Our customers run 200 mm wafers and lose good chips to particles left on both faces. They need a wafer brush scrubber: a free-standing machine that takes wafers from their cassettes, brushes both faces under deionised water and puts them back dry. Plan on 40 machines a year. An operator sets down four standard open cassettes by hand (25 slots, 6.35 mm pitch) and walks away, so the cassettes should stand 900 to 1,150 mm above the floor. We've promised at least 50 finished wafers an hour.

The process people want the brush force settable from 0.5 to 2 N, and both faces brushed from the centre to within 5 mm of the edge. Apart from brush and water, nothing may touch the device face further in than those 5 mm, and no metal may touch a wafer anywhere. Wafers in the open must be under filtered air. Brushes last about a month and must come off by hand. An emergency stop or a power cut mustn't drop a wafer. Nobody loading cassettes may be hurt by moving parts, and the wet section must stay shut until everything in it has stopped.

The bay gives us 1.65 m width, 2.6 m depth and 2.55 m height, over everything that sticks out. Keep it under 1,100 kg dry; it gets rolled in over a level floor. The site has 208 V three-phase at 30 A, deionised water at 0.25 MPa on a 1/2 inch flare, and air at 0.5 MPa, nitrogen, and vacuum at 60 kPa below atmosphere, each on 1/4 inch tube. Waste goes to 50 mm drain pipe and 100 mm exhaust duct.

## Design

**Which face may be held, and when**

The 5 mm edge rule shapes the machine. A wafer arrives device face up. To brush its back I must either reach it from below or turn it over, and once it is turned the device face is underneath, where a chuck would normally hold it.

Rollers that brush both faces at once would avoid the turning. But 2 N spread along a 200 mm roller is 0.01 N/mm, too little to set reliably, and the wafer would still need a spin station to dry. I choose a small turning brush, 24 mm across, that sweeps over a spinning wafer. The same spindle then dries the wafer at 3,000 rpm.

So there are two chambers. The back is scrubbed first, with the wafer inverted on six edge pins. Then the wafer is righted and its front is scrubbed on a 90 mm vacuum chuck, which touches only the back. A vacuum chuck in both chambers would be simpler, but in the first it would sit in the middle of the device face.

The pins stand on a 104 mm radius and are 11.9 mm in diameter, so they reach in to radius 98, 2 mm under the wafer. Six springs turn a ring gear that closes them: 6 × 8.2 N × 82 mm / 95 mm / 6 × 9 mm gives 64 N mm a pin. I estimate 40 N mm of friction at full speed, still to be tested. An air cylinder opens the pins, so losing air leaves them shut. Nitrogen comes up this spindle to keep the device face dry.

The chuck is a hollow PVDF drum, 240 mm over its lid. Its rim runs at 38 m/s, and 1,780 kg/m³ × 38² is about 2.6 MPa of hoop stress, which even tripled at the pin bores is far below PVDF's yield of about 50 MPa. With spindle and wafer its inertia is about 0.0068 kg m², which stores 335 J at 3,000 rpm, so it gets a 1.2 kW servo and a braking resistor. The vacuum chuck manages with 400 W. Its ring grooves cover about 1,040 mm², and at 60 kPa they hold the wafer with 62 N.

**Two kinds of hand**

A hand that holds only the edge must surround the wafer. Mine is a ring 250 mm across, and it can't enter a cassette 212 mm wide. A thin vacuum blade can enter, but it must not carry an inverted wafer. Hence two robots: a blade robot in front for the cassettes, and a robot with two ring hands in the aisle between the chambers.

Between two wafers in a cassette there is 6.35 − 0.725 = 5.6 mm. A 2 mm blade leaves 1.8 mm above and below. In alumina, 56 mm wide and free for about 200 mm up to the wafer's middle, it droops about 0.2 mm under itself and a wafer. In aluminium its tip would droop about 1 mm and use up more than half of the gap.

The arms fold on a straight line through their own axis, so a fixed robot could not enter four cassettes squarely. The front robot therefore travels 830 mm on two rails and a ball screw.

Two turnover units close off the aisle. Side by side, their 232 mm hoops would need 464 mm, and the service boxes at the rear leave 436 mm between them, so I stack them 240 mm apart. That sets the 300 mm lift stroke, and both robots share the lift design.

**Force at the sponge**

A motorised screw lowers the brush. The sponge alone has about 1.3 N/mm, so a 0.1 mm height error would change the force by 0.13 N. I let the brush float on a 1.05 N/mm spring. In series the two give 0.58 N/mm, and the same error costs 0.06 N. A fixed post ends the descent 3.7 mm after first contact, where the force is about 2.4 N.

The cup that catches the spray rises 50 mm and still laps the bowl below it by 30 mm. The tub floor falls 1 in 50 to the drain. The tub is open above, so filtered air comes down over the wafer and leaves through the exhaust at the bottom.

**Making forty a year**

Nothing here repays an injection mould: even the cassette guides, eight to a machine, come to 320 a year. The process for each family asks something of its shape:

- Frames are sawn 304 tube, mostly 50 × 25 × 2, TIG welded. Welding pulls them, so the seats for the chambers and robots are milled 1 mm deep afterwards. There are two frames, bolted together.
- Most covers are 1.5 mm 304, laser-cut, and folded where they need edges.
- Most robot and drive parts are milled or turned from 6061 and anodised; the shafts are stainless steel.
- Tubs are PVC sheet and pipe, hot-gas welded, with shallow seats that locate each wall. Stainless tubs would put metal beside the pure water.
- Drip trays are vacuum-formed, because a seam could leak. They get 5 degrees of draft and round corners.
- Apart from the bought sponge, parts that touch wafers are PEEK or alumina.

Servos, gearmotors, rails, ball screws, bearings, cylinders, valves, filter units, sponges and switchgear are bought.

**Order of assembly**

The front frame is welded and takes its robot, then the rear frame is joined on. The aisle robot goes in next. Each scrub unit is built on its own plate, slid in from the rear and lowered 400 mm into place; then its window is screwed on from the side. The turnovers, waste pipes and the two service boxes follow, then the control bay, deck, doors, filters and covers. Wiring goes in along the way.

**Against the brief**

- *Output, 50 an hour:* to be tested. That is 72 s a wafer. The aisle robot makes ten pick-ups or put-downs for each, so 7.2 s apiece. Arm out and back (1.3 s), a half turn (1 s) and a 240 mm lift (0.6 s) come to 2.9 s before acceleration. Whether 72 s also covers scrubbing and drying must be shown on wafers.
- *Four cassettes, 900 to 1,150 mm high:* met, at 1,035 mm.
- *Brush force, 0.5 to 2 N:* met by calculation on the vacuum chuck, up to about 2.4 N. On the pins it is to be tested: there the wafer bends most at its rim, in the two 100 degree gaps between pins, by an estimated 0.5 mm, which takes off 0.3 N. Sponges vary, so each brush is calibrated.
- *Brushing to within 5 mm of the edge:* met. The front is brushed past its edge. On the back the brush must lift off inside the pin heads, so its rim stops at radius 98. With the sponge's rounded edge, 2 to 3 mm stays unbrushed.
- *Device face untouched inside 5 mm:* met. The worst case is a ring hand's ledge under an off-centre wafer, 3 mm in.
- *No metal on wafers:* met.
- *Dry wafers:* to be tested.
- *Filtered air:* to be tested by particle counts. Three ceiling filter units stand over the cassettes, chambers and turnovers, but where the two frames meet, a strip about 230 mm deep that wafers cross has no filter directly above it, nor has a 65 mm strip across the middle of both chambers, nor the outer 18 mm of the wafer in the chamber that scrubs the front. If the counts are too high there, the filters need a diffuser that spreads their air.
- *Brush off by hand:* to be tested with wet fingers. The cap unscrews by hand, but the other hand has only 8 mm of smooth rim to hold the brush still by. If it slips, the rim must be knurled. The chamber door's latch needs a coin, and the hand reaches over a tub rim 1,360 mm above the floor.
- *No dropped wafer:* missed in part. It is met for a stop, or a power cut to the machine alone, wherever the wafer is gripped. Springs hold the pins and turnover jaws, the lifts have brakes, and latching valves keep the vacuum on. In a ring hand the wafer lies loose in a pocket 3 mm deep, and the arms have no brakes, so a stop in mid-move is to be tested, and the pocket deepened if it loses the wafer. If the site's vacuum itself fails, the blade and front chuck let go. A power cut across the site can stop its pump too, so before release the vacuum inlet needs a check valve and a reservoir, sized to outlast the run-down of both the front spindle and the blade robot. Its volume has to be worked out from both run-down times and from the leakage under the wafers and past the seals of spindle and arm, all still to be measured.
- *Safe loading:* missed in part. A light curtain stands 127 mm in front of the blade's furthest working point. At a hand speed of 2 m/s, everything must stop within 63 ms, which is to be tested. If it takes longer, the front robot must run slower. The curtain also leaves the lowest 22 mm above the deck and the top 23 mm of the opening unwatched. A fixed sill on the deck and a lip at the top must close both gaps before release. Their shape and fixing have to be worked out, so that they fill the gaps without cutting the beams.
- *Wet section shut until still:* missed in part. The rear doors have switches but no locks, and beside the service boxes they open onto the turnovers and the aisle. Before release they need locks like the chamber doors'. Those are still to be tested: only the spindles report standstill. The arms, brushes, cups and shutters aren't watched, nor are the aisle robot's hands, which reach in while a spindle stands still. So whoever wants to open a chamber door first presses a stop button, which takes the drive from them all. The safety relay frees the locks 10 s later, and only if both spindles stand still. Even under full drive the longest stroke among the rest, the brush lift's 44 mm at 20 mm/s, takes 2.2 s. The cups and shutters as their air runs out, and the brushes as they spin down, must be timed against the 10 s.
- *Size:* met, at about 1,460 wide, 2,310 deep and 2,295 mm high over the fittings, against 1,650, 2,600 and 2,550 mm.
- *Mass:* estimated at 950 kg dry, to be weighed.
- *Rolling in:* not shown yet. On a level floor each 400 kg castor carries about 240 kg on average, but the load on the heaviest must be worked out from the centre of mass and the floor's unevenness. Rocking on two diagonal castors would put 475 kg on each, so it must not cross a step.
- *Supplies:* met in power and port sizes. 3.5 kW draws about 10 A of the 30 A, and the ports match the site's sizes. Each chamber has its own drain and exhaust port, so the site must connect two of each. The brief doesn't say how many the site has, so the buyer has yet to be asked; if there is only one of each, each pair needs a joining pipe.

The model still lacks the check valve and reservoir at the vacuum inlet, the sill and lip at the light curtain, and the locks on the rear doors.

Two more weak spots stay open. The freshly cleaned back is set down on the front chuck. The particles it picks up there must be counted, and if they are too many, the front must be scrubbed first. And a scrub unit comes out only after the service box behind it has been removed; whether that downtime suits the buyer is still an open question.

design.py (build123d, millimetres) builds the pieces and their assembly, and ends with product, the parts list, where each made piece names the folder of its shop programs. Its other words: bodies: what moves as one, the first standing still; joins: how the copies of a body hold; joints: a tree, each at 0 in the pose drawn; stops: copies that meet at the end of a range; couples: gears, screws, belts and cables; followers: pushed along until they touch; springs: their two ends; order: each copy with the way it comes from, and how far; show: about six seconds of the product at work; carries: the load of its use; yearly: how many are made in a year; spec: the ratings, loads, sizes and flows of such a product; drives: what moves each axis; tools: tool points with their payload; harnesses: wires and cables with their ends, holds and runs, cut to length. Part 1 of 10:

FILE: design.py
"""Spin scrubber for 200 mm wafers: four-cassette indexer, aisle robot, two scrub units, two turnover units.

Machine frame: x to the right from the cabinet's middle, y rearward from its front face, z up from the floor.
Sizes come first, then the pieces, then the modules in their order of assembly.
"""
import math
from collections import defaultdict, namedtuple

from build123d import *


UP, DOWN, RIGHT, LEFT, BACK, FRONT = (0, 0, 1), (0, 0, -1), (1, 0, 0), (-1, 0, 0), (0, 1, 0), (0, -1, 0)
BOTH = (-1, 1)
CUT = Mode.SUBTRACT


def span(size, middle=0):
    """The two ends of a size."""
    return middle - size / 2, middle + size / 2


# Threads and screw heads, by nominal diameter
PITCH = {2.5: 0.45, 3: 0.5, 4: 0.7, 5: 0.8, 6: 1, 8: 1.25, 10: 1.5, 12: 1.75, 16: 2}
CLEARANCE = {2.5: 2.9, 3: 3.4, 4: 4.5, 5: 5.5, 6: 6.6, 8: 9}
CAP_HEAD = {2.5: 4.5, 3: 5.5, 4: 7, 5: 8.5, 6: 10, 8: 13}
HEX_KEY = {2.5: 2, 3: 2.5, 4: 3, 5: 4, 6: 5, 8: 6}
SCREW_STANDARD = {"Cap": "ISO4762", "Button": "ISO7380", "Set": "ISO4026"}
PRESS = 0.03  # interference of a pressed shaft
FINE_PITCH = 0.5  # of small studs in thin walls
PLAY = 0.05  # clearance of a sliding or located shaft

# Cabinet
WIDTH, HEIGHT = 1400, 2290
HALF = WIDTH / 2
BASE_Z, DECK_Z, HOOD_Z = 55, 1035, 1785  # frame's underside, cassette deck, underside of the hood rails
INDEXER_DEPTH = 775
PROCESS_DEPTH = 1350
DEPTH = INDEXER_DEPTH + PROCESS_DEPTH
SHEET, GAP, PAN_DEPTH = 1.5, 2, 20  # covers, the seam round them, and their folded edges

# Wafer path
WAFER_D, WAFER_T, WAFER_KG = 200, 0.725, 0.053
STATION_PITCH = 270
STATIONS = [-435 + k * STATION_PITCH for k in range(4)]
CASSETTE_Y, CASSETTE_W, CASSETTE_L = 225, 212, 220  # middle of the wafers in a 200 mm cassette, and the room for its body
INDEXER_Y = 575
AISLE_X, AISLE_W = -55, 400
AISLE_Y = INDEXER_DEPTH + PROCESS_DEPTH / 2  # axis of the aisle robot
UNIT_REACH, TURNOVER_REACH = 430, 405  # from that axis to each chuck and to the turnovers

# Servo motor with 60 flange, and its bellows coupling
SERVO_SQ, SERVO_PCD, SERVO_SPIGOT, SERVO_FLANGE = 60, 70, 50, 7.5
SERVO_SHAFT, SERVO_SHAFT_L = 14, 30
SERVO_L, BRAKE_SERVO_L = 100, 136
COUPLING_D, COUPLING_L, COUPLING_HUB = 40, 44, 14
COUPLING_SCREW_Y, COUPLING_SCREWS_Z = 13.5, span(COUPLING_L - 10, COUPLING_L / 2)

# Medium-inertia servo with 110 flange, for the pin chuck
CHUCK_SERVO_SQ, CHUCK_SERVO_PCD, CHUCK_SERVO_SPIGOT, CHUCK_SERVO_FLANGE = 110, 130, (95, 5), 12
CHUCK_SERVO_SHAFT, CHUCK_SERVO_SHAFT_L, CHUCK_SERVO_L, ENCODER_CAP = 19, 55, 189, (84, 45)
ADAPTER_T = CHUCK_SERVO_SHAFT_L - SERVO_SHAFT_L

# Strain wave gearhead with 42 flange
GEARHEAD_SQ, GEARHEAD_PCD, GEARHEAD_SPIGOT, GEARHEAD_FLANGE = 42, 50, 35, 5

# Round-tooth belts of 2 mm pitch, and the double-row bearing 3000
BELT_PITCH, BELT_W, BELT_LAND, BELT_BACK = 2, 6, 0.25, 0.4
BELT_Z, HUB_END = 12, 1  # middle of the belt, and end of the pulley's hub, over a link's cover
SMALL_TEETH, LARGE_TEETH = 40, 80
PIVOT_BORE, PIVOT_OD, PIVOT_W = 10, 26, 12

# Frames: stainless tube 50 x 25 x 2; props 50 x 50 x 3; bearers 50 x 50 x 6, tapped M6 for the plates on them
NARROW, BROAD = 25, 50
INNER = HALF - NARROW
CLEAR_W = 2 * INNER
BASE_TOP, HOOD_TOP, TOP_RAIL_Z = BASE_Z + BROAD, HOOD_Z + BROAD, HEIGHT - BROAD
WAIST_Z, WAIST_T, FASCIA_RAIL_Z = 612, 3, 908  # the control bay lies between these
DECK_DEPTH, DECK_T = 375, 2
DECK_LUG, DECK_LUG_Z = (25, 6, 40), 941
BEAM_Y, BEAM_Z = 215, 1525  # rear face and underside of the beam over the cassettes
TRANSOM_Z, TRANSOM_POST_X, SOFFIT_Z = 1368, -112, 1570
AISLE_LEFT, AISLE_RIGHT = AISLE_X - AISLE_W / 2, AISLE_X + AISLE_W / 2
RACK_BEARERS, BED_BEARERS = (75, 350), (480, 650)  # their middles in y
DOOR_W, JAMB_Y = 600, 325  # side opening, and the jambs' middles from the aisle robot's axis
UNIT_BEARER_Z = 860  # seats of the scrub units on their bearers
PROP_X = 245  # props under those bearers, from the aisle's middle
REAR_SILL_Z = 330  # top of the rail under the rear doors
FILTER_L, FILTER_W, FILTER_H, FILTER_RIM = 1175, 575, 300, 20  # FFU 1175 x 575
FILTER_SCREWS_X, FILTER_SLOT_L = span(FILTER_L - FILTER_RIM), 11  # the far screw's slot takes up the scatter of the bought case
FILTERS_Y = (INDEXER_DEPTH / 2, AISLE_Y - 300, AISLE_Y + 300)
FOOT_PLATE, CASTOR_AXLE = (170, 100, 15), (22, 52.5)
FOOT_OFFSET = 45  # levelling foot outward from the plate's middle
CASTOR_OFFSET, CASTOR_ASIDE = 54, 10  # castor inward from it, and away from the cross member: it swivels clear of that and of the raised foot
FRAME_BOLTS_Z, SPANNER_HOLE = (400, 1680), 18
POST_L, JAMB_L = HEIGHT - BASE_Z, HOOD_Z - BASE_TOP
INDEXER_RAIL_L, PROCESS_RAIL_L = INDEXER_DEPTH - 2 * BROAD, PROCESS_DEPTH - 2 * BROAD
MEMBERS = {  # size in x, y and z
    "Left front post": (NARROW, BROAD, POST_L),
    "Right front post": (NARROW, BROAD, POST_L),
    "Indexer rear post": (NARROW, BROAD, POST_L),
    "Joint post": (NARROW, BROAD, POST_L),
    "Rear post": (NARROW, BROAD, POST_L),
    "Indexer edge rail": (NARROW, INDEXER_RAIL_L, BROAD),
    "Indexer seam rail": (NARROW, INDEXER_RAIL_L, BROAD),
    "Window post": (NARROW, BROAD, HOOD_Z - DECK_Z),
    "Window bar": (NARROW, INDEXER_DEPTH - BROAD - BEAM_Y, NARROW),
    "Front sill": (CLEAR_W, BROAD, NARROW),
    "Fascia rail": (CLEAR_W, BROAD, NARROW),
    "Deck rail": (CLEAR_W, BROAD, NARROW),
    "Strip rail": (CLEAR_W, BROAD, NARROW),
    "Sensor beam": (CLEAR_W, NARROW, NARROW),
    "Hood rail": (CLEAR_W, NARROW, BROAD),
    "Top rail": (CLEAR_W, NARROW, BROAD),
    "Cross rail": (CLEAR_W, NARROW, BROAD),
    "Rack bearer": (CLEAR_W, BROAD, BROAD),
    "Bed bearer": (CLEAR_W, BROAD, BROAD),
    "Robot bearer": (CLEAR_W, BROAD, BROAD),
    "Unit bearer": (CLEAR_W, BROAD, BROAD),
    "Unit prop": (BROAD, BROAD, UNIT_BEARER_Z - BROAD - BASE_TOP),
    "Process base rail": (NARROW, PROCESS_RAIL_L, BROAD),
    "Process seam rail": (NARROW, PROCESS_RAIL_L, BROAD),
    "Process top rail": (NARROW, PROCESS_RAIL_L, BROAD),
    "Jamb": (NARROW, BROAD, JAMB_L),
    "Door sill": (NARROW, DOOR_W, BROAD),
    "Short rail": (NARROW, (PROCESS_RAIL_L - DOOR_W) / 2 - BROAD, BROAD),
    "Aisle post": (NARROW, NARROW, JAMB_L),
    "Left transom": (INNER + AISLE_LEFT - NARROW, NARROW, NARROW),
    "Aisle transom": (AISLE_W, NARROW, NARROW),
    "Right transom": (INNER - AISLE_RIGHT - NARROW, NARROW, NARROW),
    "Transom post": (NARROW, NARROW, HOOD_Z - TRANSOM_Z - NARROW),
    "Rear mullion": (BROAD, NARROW, HOOD_Z - REAR_SILL_Z),
    "Waist angle": (CLEAR_W, NARROW, NARROW),
    "Foot plate": FOOT_PLATE,
    "Deck lug": DECK_LUG,
}

# Scrub unit, from the spindle's axis on top of its plate; +x points to the aisle
UNIT_W, UNIT_L, UNIT_T = 370, 2 * JAMB_Y + BROAD, 20
TUB_L, TUB_H, TUB_FLOOR, TUB_WALL, TUB_SILL = 590, 480, 25, 8, 150
FLOOR_FALL, CHANNEL_W = 1 / 50, 40  # the floor falls from both ends to a channel, which runs under the bowl into the sump
VALLEY_Z = TUB_FLOOR - FLOOR_FALL * (TUB_L - CHANNEL_W) / 2
WINDOW_L, WINDOW_T, WINDOW_LAP, WINDOW_GASKET_T, WINDOW_SQUEEZE = 560, 6, 26, 2, 0.3  # it comes out through the chamber door
WAFER_Z = 190
SLOT_W, SLOT_ZS = 290, span(44, WAFER_Z)
BOWL_D, BOWL_WALL, BOWL_TOP = 315, 5, 105  # the cup runs inside it, and laps it by 30 when raised
SUMP_BORE, SUMP_D, SUMP_Z, SUMP_TOP = 90, BOWL_D - 2 * BOWL_WALL - 3, 8, 13  # sump and channel are one shallow cone about the drain
EXHAUST_AT, EXHAUST_D, EXHAUST_TOP = (0, 97), 63, 85
EXHAUST_WINDOWS, EXHAUST_WINDOW_D, EXHAUST_WINDOW_Z = 6, 24, 63
COWL_D, COWL_WALL, COWL_ZS, COWL_SOCKET = 92, 3, (42, 95), 6  # air turns up under its rim; water falls past
DRAIN_AT, DRAIN_D = (97, 0), 50
STUB_END = -400  # drain and exhaust end under the drives, where a hand reaches their unions
COLLAR_D, COLLAR_TOP = 75, 118  # round the spindle, under the chuck's skirt
ROD_COLLAR_D, ROD_COLLAR_TOP = 25, 112
TUB_SEAT, STAND_PLAY = 2, 0.4  # walls and pipes are located in shallow seats for welding
STAND_Z = VALLEY_Z - 1.5

# Spindle on two bearings 6005
BEARING_BORE, BEARING_RING, BEARING_OD, BEARING_W = 25, 32, 47, 12
BEARING_ZS, BALL_CIRCLE, BALL_D = (-29, 96), 37, 6
HOUSING_D, HOUSING_ZS, HOUSING_FLANGE, HOUSING_PCD = 62, (-35, 112), 110, 96
LOCK_NUT_H, LOCK_NUT_PITCH, LOCK_NUT_RELIEF = 12, 1.5, (22.7, 3)
RELIEF_ZS, RELIEF_DEPTH, RELIEF_RAMP, GLUE_GAP = (-14, 93), 0.5, 2, 0.03  # shaft and bore are relieved between the seats; the ramps lead the rings in
WEEP_HOLE, WEEP_Z, V_RING_H = 5, -127, 4.5  # what passes the lower seal is thrown off by a V-ring, and runs out just above the motor's flange
WAVE_WASHER = (42.5, 46.5)  # bore and outside; it preloads the pair with 150 N
NOSE_LAND_D, NOSE_LAND_Z = 16, 144  # the nose steps down, so that its seal passes clear of the chuck's set screw hole
NOSE_GROOVE, NOSE_SEAL_Z = (13.6, 2), 148.5  # O-ring 13 x 1.5 under the chuck
SEAL_BORE, SEAL_OD, SEAL_W, SEAL_ZS, PORT_Z, PORT_ANGLE = 20, 35, 7, (-66, -51), -55, -25
MOUNT_D, MOUNT_Z, MOUNT_FLANGE_T, MOUNT_SPIGOT = 82, -131, 10, 3
SPINDLE_END = MOUNT_Z + SERVO_SHAFT_L + COUPLING_L - 2 * COUPLING_HUB
SPINDLE_COUPLING_Z = MOUNT_Z + SERVO_SHAFT_L - COUPLING_HUB
KEY_HOLE, KEY_ANGLE = 14, -45  # in line with the coupling's two screws, between cup cylinder and exhaust
KEY_HOLES_Z = [SPINDLE_COUPLING_Z + z for z in COUPLING_SCREWS_Z]
NOSE_D, NOSE_ZS, NOSE_FLAT, NOSE_SET_Z, SPINDLE_BORE = 20, (128, 152), 9, 137, 6
HUB_D, SKIRT_D, SKIRT_Z, VACUUM_CHUCK_D = 40, 90, 108, 90

# Pin chuck, module 1
CHUCK_D, CHUCK_ZS, CHUCK_WALL, CHUCK_LID_T, GEAR_ZS = 235, (147, 168), 2.5, 3, (150, 156.8)  # a hollow drum, shut toward the wafer
LID_LIP, LID_PLAY, LID_RIB = 3, 0.3, (163, 171)  # the lip laps the drum against spray; the rib keeps ring gear and springs down
CHUCK_POST_D, CHUCK_DOWEL = 11, (4, 12)
LID_SCREWS = [(44, angle) for angle in (45, 135, 225, 315)] + [(103, angle) for angle in (70, 110, 250, 290)]  # radius and angle
LID_DOWELS = [(103, 90), (103, 270)]  # they locate the lid; reamed with the pins' bores, in body and in lid
WEEP_D = 3.5
RING_TEETH, PIN_TEETH, BACKLASH, RING_BORE, RING_TURN = 190, 18, 0.1, 124, 6
PIN_R = (RING_TEETH + PIN_TEETH) / 2
PIN_ANGLES = [half + teeth * 360 / RING_TEETH for half in (0, 180) for teeth in (-21, 0, 21)]
PIN_D, PIN_BORE, PIN_PLAY, TIP_D, TIP_H, TIP_OFFSET = 12, 9, 0.1, 3, 2.5, 3
PIN_ROOF, PIN_COLLAR, TIP_HEAD_D, TIP_NECK_H = 4, (14, 2), 4.6, 1.2  # each closed head stands 0.8 over the wafer's rim
OVERTRAVEL = 0.6  # with no wafer, pins and jaws close to a circle so much smaller
TIP_ANGLE = math.degrees(math.acos((((WAFER_D - OVERTRAVEL + TIP_D) / 2) ** 2 - PIN_R**2 - TIP_OFFSET**2) / (2 * PIN_R * TIP_OFFSET)))  # closed
CLOSER_R, CLOSER_YS, CLOSER_LUG = 82, (-22, 10), 8  # closing springs: radius, their two ends, the lug that they bear on
CLOSER_ANGLES, CLOSER_WINDOW_W, CLOSER_LUG_W = (-45, 0, 45, 135, 180, 225), 10, 6
PUSHER_R, PUSHER_D, PUSHER_TIP, PUSHER_CONE, PUSHER_PLAY = 75, 18, 142, 16, 0.6
PUSHER_SHANK, PUSHER_GUIDE_TOP = 10, 104
PLATE_THREAD, PLATE_PITCH, BRIM_D, BRIM_ZS = 16, 1, 30, (51, 57)  # of the pusher's guide, or of the back rinse nozzle in its place

# Air cylinders: width, length, pitch of the bolt holes, rod, its thread, piston, stroke
AirCylinder = namedtuple("AirCylinder", "width length pitch rod thread piston stroke")
LONG_AIR, SHORT_AIR = AirCylinder(35.5, 87, 22, 10, 6, 20, 50), AirCylinder(35.5, 62, 22, 10, 6, 20, 25)
ROD_OUT = 6  # the rod's end stands out so far when drawn in

# Cup and shutter
CUP_D, CUP_MOUTH, CUP_WALL, CUP_ZS = 300, 250, 4, (25, 165)
CUP_RODS, CUP_CYLINDER_X = [(-110, -140), (-110, 140)], -85
SADDLE_Z, SADDLE_T, SADDLE_W, SADDLE_EAR = 130, 10, 10, 60
ROD_CAP_D, ROD_CAP_BORE, ROD_CAP_NECK, ROD_CAP_RIM, ROD_CAP_ROOF = 36, 29, 24, 45, 116  # it laps its collar by 17 when raised
ROD_D, BUSH_D, BUSH_L, BUSH_SEAT = 12, 21, 30, 21.03
BUSH_OUT, BUSH_GROOVE, BUSH_ROOM = 5, 20, 32  # each end stands out of its 20 plate and takes a circlip DIN 471 21
ROD_STUD, TOMMY_HOLE, TOMMY_INSET = (8, 14), 4, 20
YOKE_Z, YOKE_T = -UNIT_T - LONG_AIR.length - ROD_OUT - LONG_AIR.stroke, 10
SHUTTER_W, SHUTTER_T, SHUTTER_ZS = SLOT_W + 20, 8, span(56, WAFER_Z)
SHUTTER_XS = (UNIT_W / 2 + 1, UNIT_W / 2 + 1 + SHUTTER_T)
SHUTTER_GUIDE_H, SHUTTER_GUIDE_Z = SHUTTER_ZS[1] - SHUTTER_ZS[0] + LONG_AIR.stroke, WAFER_Z - LONG_AIR.stroke / 2
GUIDE_FOOT, GUIDE_SEAT = (1, 13), 1  # each guide's foot, from the shutter's edge, and the depth of its seat in the wall
STEM_D, STEM_FLAT = 14, 4
STEM_X, STEM_Z, STEM_SCREWS_Z = SHUTTER_XS[1] + STEM_FLAT, ROD_OUT + LONG_AIR.stroke - UNIT_T, span(24, WAFER_Z)
GUTTER_L, GUTTER_W, GUTTER_WALL, GUTTER_ZS, GUTTER_FLOOR, GUTTER_HOLE = SHUTTER_W + 40, 32, 3, (24, 44), 30, 12
DRIP_RING_Z = GUTTER_ZS[1] + 3 + LONG_AIR.stroke

# Brush and jet arms, each from its pivot, parked along +x
SWEEP_R, SWEEP = 240, 65
PIVOT_X, PIVOT_Y = -SWEEP_R * math.cos(math.radians(60)), SWEEP_R * math.sin(math.radians(60))
SWING_SHAFT_D, SWING_MOTOR_Z, SWING_MOTOR_L, SWING_OUTPUT_L, SWING_SET_Z = 25, -90, 90, 34, -63
SWING_OUTPUT_D, SWING_FLAT, SWING_BORE = 14, 6.5, 9  # the arm's cable or tube runs through gearmotor and shaft
SWING_BUSH_D, SWING_COLLAR_D, SWING_COLLAR_TOP, SWING_SCREW_PCD = 28, 40, 120, 19
SWING_BUSH_PRESS, SWING_BUSH_BORE = 0.09, 25.12  # pressing closes the bore to 25.03, which leaves 0.08 round the shaft
CAP_GROOVE, CAP_GROOVE_ZS = 24.2, (144, 148)  # the labyrinth cap's bead snaps into the shaft
ARM_W, ARM_ZS, ARM_COVER_R = 50, (255, 271), 3
BRUSH_LIFT, LIFT_STOP_AT, STOP_POST_D, STOP_STUD = (-4, 40), (59, -14), 8, (5, 8)
HANGER_X, HANGER_PITCH, HANGER_Z, HANGER_FOOT_T, LIFT_BLOCK_T = 45, 60, -124, 10, 20
LEAD_PITCH, LEAD_L, STEPPER_17_HOLES = 2, 100, 31  # NEMA 17
BRUSH_MOTOR_X, BRUSH_MOTOR_Z, STEPPER_11_HOLES, MOTOR_TEETH = 50, 290, 23, 20  # NEMA 11
BRUSH_BELT_Z = ARM_ZS[1] + 8
BRUSH_D, BRUSH_Z, BRUSH_FLANGE, BRUSH_SQUEEZE = 24, WAFER_Z + 1, (28.5, 6), 1.5  # the cap's lip clamps the sponge's flange against the base
BRUSH_BASE_D, BRUSH_BASE_Z, BRUSH_BASE_T, BRUSH_THREAD = 32, 213, 6, (30, 8, 1)  # its shoulder; the thread's diameter, length and pitch
CATCH_CUP, BRUSH_CAP_D, BRUSH_CAP_LIP = (28, 14), 35, 2.5  # bore and depth of the cup that keeps what spline, spring and bearing shed
BRUSH_TOP, CATCH_FLOOR = BRUSH_BASE_Z - BRUSH_THREAD[1], BRUSH_BASE_Z + BRUSH_BASE_T
SHROUD_D, SHROUD_RIM, SHROUD_PCD = 44, 221, 36
QUILL_D, QUILL_NECK, QUILL_Z, QUILL_SEAT, BRUSH_FLOAT = 20, 14, 229, PIVOT_OD - 0.04, 4
FLOAT_ROD_D, FLOAT_ROD_ZS, FLOAT_ROD_FLAT, STOP_RING_D = 6, (210, 252), 2.5, 8
SPLINE_NUT_D, SPLINE_NUT_L, SPLINE_KEYWAY, SPLINE_BALL = 12, 21, 5, 1.5
POT_D, POT_TOP, JET_D, JET_Z = 63, 205, 24, 222
STAY_W, STAY_YS, STAY_H, STAY_TIE_Z = 32, (-10, 11), 48, 38  # on the jet arm, for its tube and coax
RINSE_AT, RINSE_Z, RINSE_SOCKET, RINSE_JET_Z = (-160, 70), 218, 10, 21
RINSE_POST_D, RINSE_POST_BORE, RINSE_SPIGOT = 25, 14, 20
RINSE_AIM = (math.hypot(*RINSE_AT), 0, WAFER_Z - RINSE_Z - RINSE_JET_Z)
POT_AT, BACK_RINSE_ZS = (PIVOT_X + SWEEP_R, PIVOT_Y), (-UNIT_T, 70)
RINSE_BORE, ORIFICE_D, ORIFICE_L = 4, 2, 5
PIVOTS = [(PIVOT_X, side * PIVOT_Y) for side in BOTH]
STANDS = {  # pipes on the tub's floor: diameter and places
    "Spindle collar": (COLLAR_D, [(0, 0)]),
    "Brush pot": (POT_D, [POT_AT]),
    "Rod collar": (ROD_COLLAR_D, CUP_RODS),
    "Swing collar": (SWING_COLLAR_D, PIVOTS),
    "Rinse post": (RINSE_POST_D, [RINSE_AT]),
}

# Under each unit
TIE_POSTS, TIE_POST_L = {"brush": (60, 175), "jet": (60, -175), "cup": (-150, 25)}, 250  # they keep the lines from the drives
DRIP_TRAY, DRIP_TRAY_X, DRIP_R, DRIP_DRAFT = (340, UNIT_L, 30), 448, 8, 5
DRIP_WALL, DRIP_FLOOR = 2.5, 2.8  # what forming leaves of the sheet
LEAK_SENSOR_AT, JET_COUPLER_AT = (320, 220), (92, -95, -238)

# Compression springs
CoilSpring = namedtuple("CoilSpring", "wire outer active_coils free_length fitted_length")
CLOSING_SPRING = CoilSpring(0.7, 6.5, 20, 47, CLOSER_YS[1] - CLOSER_YS[0])  # six of 8.2 N turn each pin with 64 N mm
BRUSH_SPRING = CoilSpring(0.7, 9, 3.5, 10.2, QUILL_Z - CATCH_FLOOR)  # 1.05 N a millimetre, in series with the sponge: the lift's height sets the brush's force

# Profile rail 20 and ball screw 16 with its supports
RAIL_W, RAIL_H, RAIL_PITCH, RAIL_SINK = 20, 17.5, 120, 8.5
RAIL_EDGE_W, RAIL_EDGE_H = 8, 3  # the machined edge that the leading rail of an axis is set against
RUNNER_L, RUNNER_W, RUNNER_H, RUNNER_HOLES = 77.5, 44, 30, (36, 32)
BALL_SCREW_D, BALL_SCREW_H = 16, 35  # diameter; axis over the plate
JOURNAL_L, DRIVE_END_L = 36, 15
BRACKET_L, BRACKET_HOLES = 97, (76, 60)  # screw's shoulder to motor flange; foot holes across and along
SUPPORT_W, SUPPORT_L, SUPPORT_HOLES = 60, 20, 46
NUT_FLANGE = 10
TRAVEL_LEAD, TRAVEL_NUT_D, TRAVEL_NUT_PCD, TRAVEL_NUT_ANGLES = 16, 32, 42, (30, 150, 210, 330)
LIFT_LEAD, LIFT_NUT_D, LIFT_NUT_PCD = 10, 28, 38
BUMPER_D, BUMPER_ZS, BUMPER_STEM, BUMPER_STUD = 44, (31, 49), 22, (12, 14)  # its tyre meets the carriage or the slider, not a runner's end cap
RAIL_OVERRUN = 10  # rail behind the runners while a tyre gives

# Indexer travel
TRAVEL = (STATIONS[0] - 10, STATIONS[-1] + 10)
BED_X, BED_Y, BED_T = (-660, 580), (380, 680), 15
BED_Z = BASE_TOP + BED_T
BED_SCREWS_X = (-615, 545)
TRAVEL_RAILS_Y = (INDEXER_Y - 55, INDEXER_Y + 55)
TRAVEL_RUNNER_PITCH = 162.5
TRAVEL_RAIL_L = TRAVEL[1] - TRAVEL[0] + TRAVEL_RUNNER_PITCH + RUNNER_L + 2 * RAIL_OVERRUN
TRAVEL_SCREW_X, TRAVEL_SCREW_Y, TRAVEL_SCREW_L = 440, 430, 970
CARRIAGE_MIDDLE, CARRIAGE_L, CARRIAGE_Y, CARRIAGE_T = -25, 300, (-110, 100), 15
TRAVEL_RAIL_X = sum(TRAVEL) / 2 + CARRIAGE_MIDDLE
NUT_BRACKET_T = 28
CHAIN_Y, CHAIN_W, CHAIN_R, CHAIN_H, CHAIN_RUN = 720, 48, 100, 23, 250
CHAIN_TRAY_X, CHAIN_SHEET = (-45, 520), 2
CHAIN_END_L, CHAIN_END_T, CHAIN_END_PLAY, CARRIER_W = 36, 4, 0.5, 80  # the bracket of the moving end
CARRIER_Z = CHAIN_SHEET + 2 * CHAIN_R + CHAIN_H + CHAIN_END_PLAY + CHAIN_END_T

# Lift body of both robots, from the column's axis on top of the base plate
LIFT_STROKE = 300
INDEXER_RAISED = 15  # the indexer stands this far up its stroke
BODY_X, BODY_HALF, BODY_CHAMFER, ROBOT_SHEET, COVER_SCREW_X = (-145, 95), 95, 25, 1, 45
BODY_VENT, BODY_VENTS, BODY_VENT_PITCH, BODY_VENTS_AT = (150, 6), 10, 12, (-35, 80)  # the lift breathes here, at the floor, where the air leaves
GREASE_PORT, GREASE_PORTS = 20, {BACK: (-105, 300), FRONT: (-105, 217)}  # at the ball nut and between the runners, with the lift down
SPINE_T, SPINE_H, TOP_PLATE_T = 20, 715, 12
ROBOT_FOOT_L, ROBOT_FOOT_T = 290, 15
SPINE_FACE = BODY_X[0] + SPINE_T
PILLAR_D, PILLAR_AT = 20, 68
LIFT_RAIL_Y, SLIDER_Z, LIFT_RUNNER_PITCH = -45, 137, 82.5
LIFT_RAIL_Z, LIFT_RAIL_L = SLIDER_Z - RAIL_OVERRUN, LIFT_STROKE + LIFT_RUNNER_PITCH + RUNNER_L + 2 * RAIL_OVERRUN
LIFT_SCREW_Y, LIFT_SCREW_Z, LIFT_SCREW_L = 48, 270, 420
SHELF_Z, SHELF_T = 307, 20
SLIDER_W, SLIDER_T = 70, 20
TURN_FLANGE, TURN_PCD, TURN_BODY, TURN_OUTPUT, TURN_OUTPUT_PCD, TURN_H = 84, 74, 64, 54, 40, 20
COLUMN_D, COLUMN_WALL, COLUMN_L, COLUMN_FOOT_T, COLUMN_SPIGOT, COLUMN_SCREW_ANGLES = 140, 8, 385, 12, 16, (0, 120, 240)
TURN_RANGE = {"indexer": (-10, 190), "aisle": (-100, 190)}
STAGE_D, STAGE_T, STAGE_SCREW_ANGLES = 146, 10, (-60, 60, 180)
FLOOR_PLATE_W, FLOOR_PLATE_T = 320, 20
SEAT_DEPTH, SEAT_PLAY = 1, 0.2  # seats, milled level in the bearers after welding, locate the plates on the wafer's path
SEATS = {
    "Bed bearer": [span(BED_X[1] - BED_X[0] + SEAT_PLAY, sum(BED_X) / 2)],
    "Robot bearer": [span(FLOOR_PLATE_W + SEAT_PLAY, AISLE_X + CARRIAGE_MIDDLE)],
    "Unit bearer": [span(UNIT_W + SEAT_PLAY, x) for x in span(2 * UNIT_REACH, AISLE_X)],
}
LOOP_ROD_AT, LOOP_ROD_D, LOOP_ROD_L = (0, -46), 16, 150  # under the shelf; the wires' hanging loop is tied to it
TIE_ROD_STUD = (10, 18)
TIE_ROD_HOLES, TIE_ROD_END = 12, 16  # pitch of the two holes in such a rod, and their middle from its end
BULKHEADS = {"motors": (-62, 36), "signals": (-30, 76), "vacuum": (-72, 100)}  # y and z in the spine
BULKHEAD_THREAD, BULKHEAD_OUT, VACUUM_UNION_OUT = 25, 20, 14
HOME_SENSOR = (27, 12, 7)

# Folding arms, from the shoulder on top of the stage; the hand points along +x
LINK_L, LINK_W, LINK_H, LINK_WALL, LINK_POCKET, LINK_GAP = 140, 64, 47, 3, 20.5, 4
LINK_STEP = LINK_H + LINK_GAP
LINK_POSTS, LINK_POST_D, COVER_NOTCH = [(78, -6), (104, -6)], 8, 55  # for the cover's screws; its fork round the fixed pulley
IDLER_D, IDLER_THROW, IDLER_STUD = 19, 2, (4, 8)  # its throw takes up 0.8 of the belt's length each way
IDLER_AT = (85, 14)  # from the large pulley, in the middle of its throw, with a belt of 404
ARM_FOLDED, ARM_STRETCHED = -35, 50  # upper link, forward of square to the hand
ARM_MOTOR_L, ARM_OUTPUT_D, ARM_OUTPUT_PCD, ARM_OUTPUT_BORE = 130, 24, 16, 8
SHOULDER_PULLEY_PCD, ELBOW_PULLEY_PCD = 41, 34
SHOULDER_Y = 36  # the aisle robot's two shoulders from its axis
PIVOT_FLAT, PIVOT_SET_Z, PIVOT_HEAD = 4.5, 4.5, 14
CLIP_T, CLIP_GROOVE, CLIP_SLOT, WRIST_SUNK = 1.2, 27.2, 1.3, 3  # bore circlip DIN 472 26 over the wrist's bearing
ELBOW_SOCKET = 38  # the elbow shaft's head in the forearm
GALLERY_D, GALLERY_Z, PIVOT_GALLERY = 2.5, 26, 4  # the blade's vacuum runs along the links and through the pivots
LAND_D, LAND_TOP, PIVOT_GROOVE, PIVOT_SEAL_ZS = 10.1, 31, (8.4, 1.3), span(6, GALLERY_Z)  # O-rings 8 x 1 round each pivot
GALLERY_RELIEF = (11.5, 3)  # a ring groove keeps the gallery's mouth back from the passing seal
SEAL_LEAD_IN, SEAL_LEAD_ANGLE = 0.8, 20  # length and angle to ISO 3601-2, for a squeeze of 0.15
SEAL_MOUTH_D = LAND_D + 2 * SEAL_LEAD_IN * math.tan(math.radians(SEAL_LEAD_ANGLE))
SEAL_MOUTHS_Z = (GALLERY_Z - GALLERY_RELIEF[1] / 2, LAND_TOP)  # where the rings enter a land: below the ring groove, and below the bearing
BLADE_SEAL_GROOVE = (16, 20, 1.2)  # O-ring 17 x 1.5 under the blade
HAND_L = 240  # wrist to the wafer's middle
WRIST_Z, WRIST_H, WRIST_L, WRIST_W = 2 * LINK_STEP + 2, 16, 20, 44
WRIST_SCREWS = [(-15, 0), (28, -13), (28, 13)]
BLADE_W, BLADE_T = 56, 2  # enters cassette slots of 6.35
BLADE_PAD, BLADE_CHANNEL, BLADE_LID = (36, 0.4), (5, 1), (12, 0.4)  # width and depth of each
HEEL_T, HEEL_PLAY = 3.5, 0.5  # it reaches over the wafer that the blade passes under, and lifts clear of the next
HAND_T, HAND_BORE, HAND_D, HAND_MOUTH, HAND_RECESS = 4, 226, 250, 174, (126, 70)
REST_MOUTH_ANGLE, REST_H, REST_LEDGE, REST_WALL, REST_BRIDGE, PIN_LANE = 96, 4, 3, 3, 12, 16  # four ledges, between the chuck's pins
REST_SCREWS = ((119, -60), (119, 60), (HAND_RECESS[0] + REST_BRIDGE / 2, 180))  # radius and angle
POCKET_D = WAFER_D + 0.8  # wafer pocket 200
RISER_Y, RISER_X, RISER_H = 138, (-10, 40), 18  # carries the upper hand round the lower one's wafer
LOW_WRIST_H = 8

# Turnover units, from the wafer's middle; they flip about y
TURNOVERS_Z = {"lower": 1060, "upper": 1300}
TURNOVER_Y = AISLE_Y + TURNOVER_REACH
TURNOVER_PLATE_T, TABLE_BODY, TABLE_D, TABLE_T = 10, (65, 127, 37), 61, 7
TABLE_BASE_Y = DEPTH - NARROW - TURNOVER_Y - TURNOVER_PLATE_T
TABLE_FACE_Y = TABLE_BASE_Y - TABLE_BODY[2] - TABLE_T
FLIP_ARM_W, FLIP_ARM_T, TABLE_SCREW_PITCH = 54, 3, 40
GRIPPER_SIZE, GRIPPER_ZS, FINGER_L, FINGER_W, JAW_STROKE = (30, 58), (-13, 6), 18, 14, 6
GRIPPER_Y, FINGER_Z, FINGER_SCREWS = 143, 0, (11, 20)  # its slides lie beyond the wafer's rim
JAW_ZS, JAW_PEG_X, JAW_PEG_D, JAW_GROOVE_D = (19, 24), 25, 10, 6
JAW_BAR_W, HOOP_BORE, HOOP_D, HOOP_THROAT = 14, 206, 232, 76
JAW_PEG_Y = math.sqrt(((WAFER_D - OVERTRAVEL + JAW_GROOVE_D + WAFER_T) / 2) ** 2 - JAW_PEG_X**2)
JAW_SENSOR_X = 10.5  # the lead of the gripper's position sensor, which tells open, holding and shut on nothing

# Laser sensors under a cross rail, from the aisle robot's axis: a hand passes one on its way to either slot; the third sees the pin chuck's wafer rim and pin heads
LASER_SIZE, LASER_SCREWS, LASER_Y = (44, 20, 23), 56, NARROW
LASERS_X = {"left hand": -200, "right hand": 200, "pin chuck": UNIT_REACH - round(math.sqrt((WAFER_D / 2 - 0.5) ** 2 - LASER_Y**2), 1)}

# Waste lines and supplies
WASTE_Z, PIPE_WALL, PIPE_OUT, EXHAUST_PORT = 200, 2.4, 40, 100
WASTE_FALL, PIPE_BEND = 1, 3  # degrees toward the outlet; radius of the bend in diameters
PIPE_JOINT_Z, PIPE_GAP = UNIT_BEARER_Z + UNIT_T + STUB_END, 20
UNION_HUB, UNION_THREAD, UNION_NUT, UNION_NUT_ZS, UNION_RIBS = 12, 18, 32, (-12, 14), 8  # pipe unions: diameters over the pipe's, the nut's two ends, its ribs
WORM_CLIP_W = 12
WASTE_PITCH, WASTE_FLANGE, WASTE_FLANGE_SCREWS = DRAIN_AT[0] - EXHAUST_AT[0], (220, 90, 15), 190  # the flange takes the push of the site's hoses into the panel
WASTE_PIPES = {"Drain pipe": (DRAIN_D, AISLE_Y), "Short exhaust pipe": (EXHAUST_D, AISLE_Y + EXHAUST_AT[1]), "Long exhaust pipe": (EXHAUST_D, AISLE_Y - EXHAUST_AT[1])}
UNIONS = {"Water union": [(-300, 220)], "Gas union": [(-220, 220), (-170, 220), (-120, 220)]}  # water; air, nitrogen, vacuum
PANEL_THREADS = {"Water union": (20, 1.5, 26, 12), "Gas union": (12, 1, 16, 6), "Earth socket": (8, 1, 12, 5)}  # thread, pitch, and flats and height of the nut
MAINS_AT, MAINS_D = (560, 220), 16
FRAME_EARTH_X, DOOR_EARTH_AT = 610, (-215, 290)

# Fluid box and electrical box behind the rear doors; places on their back plates
BOX_W, BOX_DEPTH, BOX_T, BOX_Z, BOX_X = 440, 300, 2, 340, 440
BOX_Y = AISLE_Y + JAMB_Y + BROAD / 2
DOOR_OVER_PLATE = DEPTH - BOX_Y - BOX_T  # the rear doors' face
GASKET_W, GASKET_ZS = 16, (BOX_Z + 2, HOOD_Z - 6)  # on each rear door, round the rim of its box
LEAK_TRAY, LEAK_TRAY_X = (375, 270, 20), 24.5  # seamless, 1.6 litres; the floor's bushes lie beside it
BREAKER_AT, HANDLE_D, HANDLE_HOLE = (-115, 1650), 64, 70
DEVICE_FOOT = 5  # thickness under the screws of a bought unit
DEVICES = {  # width, height, depth
    "Main breaker": (76, 130, 70),
    "Spindle drive": (60, 168, 195),
    "Robot amplifier": (130, 168, 195),
    "Water inlet valve": (60, 100, 110),
    "Water regulator": (60, 110, 70),
    "Water filter": (90, 330, 100),
    "Flowmeter bank": (340, 170, 50),
    "Water valve bank": (315, 60, 85),
    "Water separator": (50, 170, 60),
    "Air service unit": (130, 170, 70),
    "Valve island": (360, 90, 65),
    "Jet generator": (120, 130, 160),
    "Contactor": (45, 85, 97),
    "Safety relay": (45, 100, 115),
    "Fan relay": (17.5, 85, 97),
    "Branch breakers": (122.5, 85, 70),
    "Power supply": (85, 125, 128),
    "Stepper driver": (70, 120, 100),
    "Terminal strip": (160, 50, 48),
    "Earth bar": (16, 160, 22),
    "Braking resistor": (40, 130, 25),
}
DIN_W, DIN_H, DIN_L, DIN_X = 35, 7.5, 350, -17  # top-hat rail 35
DIN_ROWS = {1400: ("Branch breakers", "Contactor", "Safety relay", "Fan relay", "Power supply"), 620: ("Terminal strip", "Stepper driver", "Stepper driver")}
DIN_INSETS = (0, 20)  # of the first device in each row
DUCT_W, DUCT_H, DUCTS_Z, RISER_DUCT_X = 40, 60, (760, 1270, 1530), 180
DRIVES_Z, BOX_EARTH_AT, EARTH_BAR_AT, RESISTOR_AT = 1080, (-192, 1640), (-40, 1670), (-170, 925)
ELECTRICAL_PLACES = [("Spindle drive", -160, DRIVES_Z), ("Robot amplifier", -55, DRIVES_Z), ("Robot amplifier", 85, DRIVES_Z), ("Jet generator", 130, 1680), ("Earth bar", *EARTH_BAR_AT), ("Braking resistor", *RESISTOR_AT)]
FLUID_PLACES = [
    ("Water inlet valve", -110, 540),
    ("Water regulator", -110, 700),
    ("Water filter", 110, 600),
    ("Flowmeter bank", 0, 1010),
    ("Water valve bank", 0, 1200),
    ("Water separator", -110, 1420),
    ("Air service unit", 100, 1430),
    ("Valve island", 0, 1680),
]

# Ways of the cables
PORT_HOLE, BUSH_HOLE, GLAND_HOLE, SNAP_HOLE, TIE_HOLE = 60, 22, 32.3, 14, 4.2
SNAP_HOLES = {"Cable port": PORT_HOLE, "Cable bush": BUSH_HOLE, "Mains gland": GLAND_HOLE, "Side gland": GLAND_HOLE, "Fuse holder": SNAP_HOLE, "Cassette sensor": SNAP_HOLE}
TIE_PITCH = 300  # at most, along a wall or a tray
TRUNK_X, TRUNK_Z = 600, 395  # along the right side, from the rack to the electrical box
ROBOT_PORT_X, FLUID_PORTS_X, UNIT_PORT, AISLE_PORT = 280, (-400, -600), (376, 440), (-212, 150)
TRAY_BUSH, WATER_BUSH, EARTH_BUSH, LID_BUSH = (-190, -178), (-190, -90), (-167, -278), (40, -253)  # in the boxes' floors and lids
TURNOVER_BUSH, DOORS_BUSH = (-240, 1180), (-222, 1735)  # in the walls that face each other
SIDE_TRAY_YS, SIDE_TRAY_W, SIDE_TRAY_Z = (INDEXER_DEPTH + 42, BOX_Y - 10), 100, 374  # it keeps outside the drip line of the tub above
RACK_TRAY_XS, RACK_TRAY_YS = (-495, 470), (60, 235)
COLUMN_BUSH, CURTAIN_BUSH, CURTAIN_LINK_Z = (620, 100), (600, 140), 1700  # in the deck, inside the front column; in that column's side
HOOD_BUSHES = {"Indexer filter deck": (638, 70), "Process filter deck": (BOX_X - LID_BUSH[0], BOX_Y + BOX_T - LID_BUSH[1])}
WELL_WINDOW, WELL_WINDOW_AT = (64, 190), (100, 775)
SENSOR_BOARD, SENSOR_BOARD_AT, BOARD_SUPPORT_H, SUPPORT_HOLE = (170, 90), (150, 470), 10, 4
SENSOR_SUPPORTS = [(x, y) for x in span(SENSOR_BOARD[0] - 12) for y in span(SENSOR_BOARD[1] - 12)] + [(0, 0)]

# Card rack, 6U; panel widths in pitches of 5.08, from left to right
HP, CARD_H, CARD_L, CARD_T, CARD_PANEL_H, CARD_PANEL_T = 5.08, 233.35, 160, 1.6, 262, 1.5
PANEL_HP = {"Control card": 6, "Narrow blank": 4, "Serial panel": 4, "Wide blank": 10, "Middle blank": 7}
RACK_SLOTS = ["Control card"] * 2 + ["Narrow blank"] + ["Control card", "Serial panel"] * 3 + ["Wide blank"] + ["Middle blank"] * 2
RACK_W = HP * sum(PANEL_HP[piece] for piece in RACK_SLOTS)
SLOTS_X = [HP * (sum(PANEL_HP[left] for left in RACK_SLOTS[:k]) + PANEL_HP[piece] / 2) - RACK_W / 2 for k, piece in enumerate(RACK_SLOTS)]
CARD_X = {"Control card": -6.5, "Serial panel": -6.2}  # each board from its panel's middle
CARD_SEAM, CARD_LAMP, CARD_LAMPS = 0.5, 3, [(-3, 86 - 7 * k) for k in range(5)]  # a control card's front: the seam between its halves, and its lamps
CARD_RESET, CARD_SWITCHES, CARD_LABEL, CARD_KNOB = (9, 72), (8, 55), (8, 42), (-7, -90)  # reset button, address switches, label holder and pull knob
CARD_LUG, CARD_LUGS_Z, CARD_SCREW_Y, LUG_RELIEF, COLLAR_H = (18, 16), span(CARD_H - 24), 10, 2, 1.3  # lugs with tapped collars hold a board
CARDS_X = [x + CARD_X[piece] for piece, x in zip(RACK_SLOTS, SLOTS_X) if piece in CARD_X]
CARD_SETBACK, BACKPLANE_Y, BACKPLANE_T, BUS_Z = 2, 175, 3, 66.675  # DIN 41612 plug in the upper position
BACKPLANE_SCREWS_X = (-140, 0, 140)  # in each shelf
CARD_GUIDE, CARD_GUIDES_Y = (24, 2.2, 3), (30, 150)  # length, gap and height of the lips
RACK_VENT, RACK_VENTS = (8, 80), 16
RACK_AT, RACK_DEPTH = (-300, 130, 360), 195  # middle of its front
SHELF_LIP, PANEL_SCREW_Z, FUSE_PITCH = 50, -124, 42
RETAINER_Z, RETAINER_H, RETAINER_T = 138, 22, 5  # the bar that holds the panels' top edges
SOCKETS_Z, SOCKET_CUTOUT, SOCKET_POSTS, POST_HOLE, SOCKET_H = (80, 30, -20), (13, 18.5), 25, 3.1, 6.3  # D-sub 9, mounted from behind; its middle over the board
SOCKETS_X = CARD_X["Serial panel"] + CARD_T / 2 + SOCKET_H

# Screwed covers. Each lies on a face of the cabinet, between two places along that face and two heights.
SEAM_Z, HOOD_SEAM_Z = DECK_Z - NARROW, HOOD_Z + NARROW + 1
LOW_ZS, MID_ZS, HOOD_ZS = (BASE_Z, SEAM_Z - 1), (SEAM_Z + 1, HOOD_SEAM_Z - 1), (HOOD_SEAM_Z + 1, HEIGHT)
EDGE = NARROW / 2  # a cover's screws from its edges
PANE_T, UTILITY_T = 5, 3
WINDOW_POST_X = INDEXER_DEPTH / 2 - BEAM_Y + NARROW  # along the left side
PARTITION_SEAM_Z, AISLE_WALL_Z = 1248, 940
TRANSOM_SEAM = span(1, TRANSOM_Z + NARROW / 2)
LEFT_BAY, RIGHT_BAY = (GAP - INNER, AISLE_LEFT - NARROW / 2), (AISLE_RIGHT + NARROW / 2, INNER - GAP)
COVERS = {
    "Hood cover": (span(WIDTH), HOOD_ZS),
    "Column cap": ((538, HALF - 3), (1767, 1787)),
    "Left lower cover": (span(INDEXER_DEPTH - GAP), LOW_ZS),
    "Right lower cover": (span(INDEXER_DEPTH - GAP), LOW_ZS),
    "Left middle cover": ((WINDOW_POST_X + 1, (INDEXER_DEPTH - GAP) / 2), MID_ZS),
    "Side pane": (((GAP - INDEXER_DEPTH) / 2, WINDOW_POST_X - 1), MID_ZS),
    "Right middle cover": (span(INDEXER_DEPTH - GAP), MID_ZS),
    "Indexer hood side": (span(INDEXER_DEPTH - GAP), HOOD_ZS),
    "Door surround": (span(PROCESS_DEPTH - GAP), (UNIT_BEARER_Z - NARROW + 1, HEIGHT)),
    "Service cover": (span(PROCESS_DEPTH - GAP), (BASE_Z, UNIT_BEARER_Z - NARROW - 1)),
    "Rear hood cover": (span(WIDTH), HOOD_ZS),
    "Utility panel": (span(WIDTH), (BASE_Z, REAR_SILL_Z - EDGE)),
    "Indexer roof": (span(WIDTH), (0, INDEXER_DEPTH - 1)),
    "Process roof": (span(WIDTH), span(PROCESS_DEPTH - GAP, AISLE_Y)),
    "Indexer filter deck": (span(CLEAR_W - GAP), span(INDEXER_DEPTH - GAP, FILTERS_Y[0])),
    "Process filter deck": (span(CLEAR_W - GAP), span(PROCESS_DEPTH - GAP, AISLE_Y)),
    "Pit wall": (span(CLEAR_W - GAP), (BASE_Z + EDGE, DECK_Z - DECK_T)),
    "Opening liner": ((NARROW - EDGE, BEAM_Y - NARROW - GAP), (DECK_Z + 1, SOFFIT_Z - GAP)),
    "Left lower partition": (LEFT_BAY, (BASE_TOP - NARROW, TRANSOM_SEAM[0])),
    "Left upper partition": (LEFT_BAY, (TRANSOM_SEAM[1], HOOD_Z + NARROW)),
    "Right lower partition": (RIGHT_BAY, (BASE_TOP - NARROW, PARTITION_SEAM_Z - 1)),
    "Right middle partition": (RIGHT_BAY, (PARTITION_SEAM_Z + 1, TRANSOM_SEAM[0])),
    "Right upper partition": (RIGHT_BAY, (TRANSOM_SEAM[1], HOOD_Z + NARROW)),
    "Aisle wall": (span(AISLE_W + NARROW - 1, AISLE_X), (BASE_TOP - NARROW, AISLE_WALL_Z)),
    "Aisle pane": (span(AISLE_W + NARROW - 1, AISLE_X), (TRANSOM_Z, HOOD_Z + NARROW)),
}
SURROUND_OPENING = DOOR_W + BROAD - GAP  # between the middles of the jambs
THICK_COVERS = {"Side pane": PANE_T, "Aisle pane": PANE_T, "Utility panel": UTILITY_T}
ROOF_SLOT, ROOF_SLOT_PITCH, ROOF_SLOTS = (200, 10), (220, 30), (4, 14)  # air inlet over each filter unit

# Lift-off panels and doors
PANEL_Z = BASE_Z + NARROW + GAP
FRONT_PANEL = (INNER - 2 * GAP, WAIST_Z - WAIST_T - GAP - PANEL_Z)
CHAMBER_DOOR = (DOOR_W - 2 * GAP, HOOD_Z - UNIT_BEARER_Z - 2 * GAP)
REAR_DOOR = (INNER - BROAD / 2 - 2 * GAP, HOOD_Z - REAR_SILL_Z - 2 * GAP)
REAR_DOOR_X = (INNER + BROAD / 2) / 2
BOX_OFFSET = BOX_X - REAR_DOOR_X  # each box from its door's middle
DOOR_WINDOW, DOOR_WINDOW_Z, DOOR_PANE_T, PANE_LAP = (420, 480), 400, 8, 25
DOOR_STOP = (15, 6, 40)
DOOR_KEY, DOOR_KEY_Z, DOOR_SWITCH_INSET = (12, 36.5, 3), -12, 100  # the key's middle under the rail over its door
PANEL_TILT, CHAMBER_DOOR_SWING, REAR_DOOR_SWING = 16, 178, 214  # the chamber doors fold back against the cabinet
PEG_D, PEG_COLLAR, PEG_SPIGOT, PEG_HOLE, PEG_Y, PEG_INSET = 6, 12, NARROW, 8, 11, 100

LATCH_D, LATCH_THREAD, LATCH_PLUG, CAM_L, CAM_W = 28, 19, 13, 40, 16
LATCH_GRIP = NARROW + 0.5  # the cam passes behind a welded member
FRONT_LATCH_INSET, LATCH_INSET, DOOR_LATCH_Z = (48, 44), 26, 560
KNUCKLE_D, KNUCKLE_L, KNUCKLE_OUT, HINGE_INSET = 12, 40, 9, 150

# Control bay
BAY_H = FASCIA_RAIL_Z - WAIST_Z
BUTTON_PANEL_W, BUTTON_Z = 171, 860
BUTTON_HOLE, BUTTON_KEY = 22.3, 11.4  # IEC 60947 panel hole 22 with its notch
BUTTON_X = INNER - GAP - BUTTON_PANEL_W / 2
BUTTON_SCREW_PITCH, BUTTON_SCREWS_Z = 116, (632, 838, 888)
TAB_W, TAB_PITCH, TAB_GAP = 34, 92, 5
PEN_PANEL_X, PEN_PANEL_W = -50, 92
PEN_X, PEN_Y, PEN_D, PEN_ZS, PEN_HOLDER_ZS = -55, -12.5, 14, (668, 790), (664, 770)
GROMMET_AT, GROMMET_HOLE = (-84, 841), 10
MONITOR_X, MONITOR_BAY_W, MONITOR_CHEEK_W, CHEEK_SCREWS_Z = -299, 398, 39, (667, 690)
MONITOR_SIZE, MONITOR_SCREEN, MONITOR_TOP = (295, 233, 45), (246, 185), 872
HEADER_ZS, HEADER_T, NOTCH, NOTCH_AT = (884, 925), 3, (68, 15), (-20, 918)
TERMINAL_X, TERMINAL_BAY_W, TERMINAL_CHEEK_W = 248, 496, 52
HOUSING_SIZE, HOUSING_TOP = (387, 254, 60), 891
TERMINAL_SIZE, TERMINAL_BEZEL, TERMINAL_RIM = (355, 222, 50), 5, 12
TERMINAL_SCREEN, TERMINAL_SCREEN_AT = (212, 158), (-48, 18)
SCREEN_LAP, SCREEN_ROOM, SCREEN_GAP = 2, 1.5, 0.3  # each glass runs so far under its bezel, with room round its edge and before its face
KEYPAD, KEYPAD_X, KEY_PITCH = (78, 190), 128, 18
KEY_STRIP, KEY_STRIP_AT = (186, 17), (-48, -90)
HINGE_BAR_YS, HINGE_BAR_T = (12, 37), 15
TILT_L, TILT_OFFSET, TILT_LEAF, TILT_RANGE = 50, 8, 26, 60
TILT_PITCH = {"monitor": 120, "terminal": 330}  # the terminal's hinges lie against its housing's folded sides
WELL_DEPTH, WELL_ZS = 90, (620, 880)
BEHIND_BAY = (0, WELL_DEPTH + 20, 0)

# Cassette stations, from each one's middle
GUIDE_W, GUIDE_YS, GUIDE_H, GUIDE_SLOPE = 14, (215, 265), 52, 10
GUIDE_X, CASSETTE_FRONT = (CASSETTE_W + GUIDE_W) / 2, CASSETTE_Y - CASSETTE_L / 2
STOP_X, STOP_SIZE = 66, (36, 20, 28)  # the cassette's two feet lie against stop and locator
LOCATOR_X, LOCATOR_SIZE = -92, (75, 14, 18)
PRESENCE_AT = (-50, 135)
REFLECTOR_AT, REFLECTOR_L, REFLECTOR_H = (-135, 342.5), 104, 22  # behind the cassette, under its lowest wafer and beside the blade
REFLECTOR_FOOT, REFLECTOR_FILM = 41, 22  # the foot is the cassette's rear stop, with 0.5 of play; reflective film covers the tip
SENSOR_X, SENSOR_Z, SENSOR_SIZE = 72, 1518, (42, 20, 12)
SENSOR_AIM = math.degrees(math.atan2(SENSOR_X - REFLECTOR_AT[0] - REFLECTOR_L + REFLECTOR_FILM / 2, SENSOR_Z - DECK_Z - REFLECTOR_H))  # from upright, at the film
SENSOR_SHELF_XS, SENSOR_SHELF_ZS, SENSOR_SHELF_T = (GAP - INNER, 560), (1507, 1547), 3
SENSOR_SHELF_Y = REFLECTOR_AT[1] + SENSOR_SIZE[2] / 2 + SENSOR_SHELF_T  # back of its lip
SPIGOT_D = 6
DECK_BLOCKS = {  # screw and spigot under each block
    "Cassette guide": ((0, 0), (0, 18)),
    "Cassette stop": ((0, 0), (12, 0)),
    "Crossbar locator": ((0, 0), (28, 0)),
    "Reflector arm": ((0, -31), (0, 0)),
}

# Loading opening and hood
FASCIA_Z, FASCIA_SCREWS_Z = 935, (954, 968)
COLUMN_X, COLUMN_TOP, COLUMN_SCREWS_Z = 538, 1765, (1262, 1686, 1750)
CURTAIN_SIZE, CURTAIN_SLOT, CURTAIN_Y, CURTAIN_Z = (30, 524, 22), (496, 8), 70, 1302  # light curtain, behind slots in liner and column
CURTAIN_SCREWS = (10, 440)  # beside the slot, and apart
STRIP_TOP, STRIP_SCREW_X, STRIP_SCREW_PITCH = 1783, -621, 274.5
HOOD_SCREWS_X, HOOD_SIDE_SCREW_Z = (-535, -120, 120, 535), 2062
GAUGE_AT, GAUGE_SIZE = (-585, 1978), (80, 30, 12)
TOWER_X, TOWER_D, TOWER_BASE_H, LENS_H = 650, 60, 119, 70
TOWER_BRACKET, TOWER_BRACKET_T = (94, 80, 68), 2

# Right side, from the front face and the floor
SIDE_STOP_AT, SIDE_GLAND_AT, SIDE_SWITCH_AT, SIDE_SOCKET_AT = (140, 958), (130, 185), (300, 1089), (300, 1150)
SIDE_RESET_AT = (260, SIDE_STOP_AT[1])


# ---------------------------------------------------------------- Sockets and terminals

# A socket's kind, the middle of its mouth, the way its plug comes out, and the way along its pins; terminals have a count and a pitch.
Socket = namedtuple("Socket", "by at out row count pitch", defaults=(RIGHT, 1, 0))
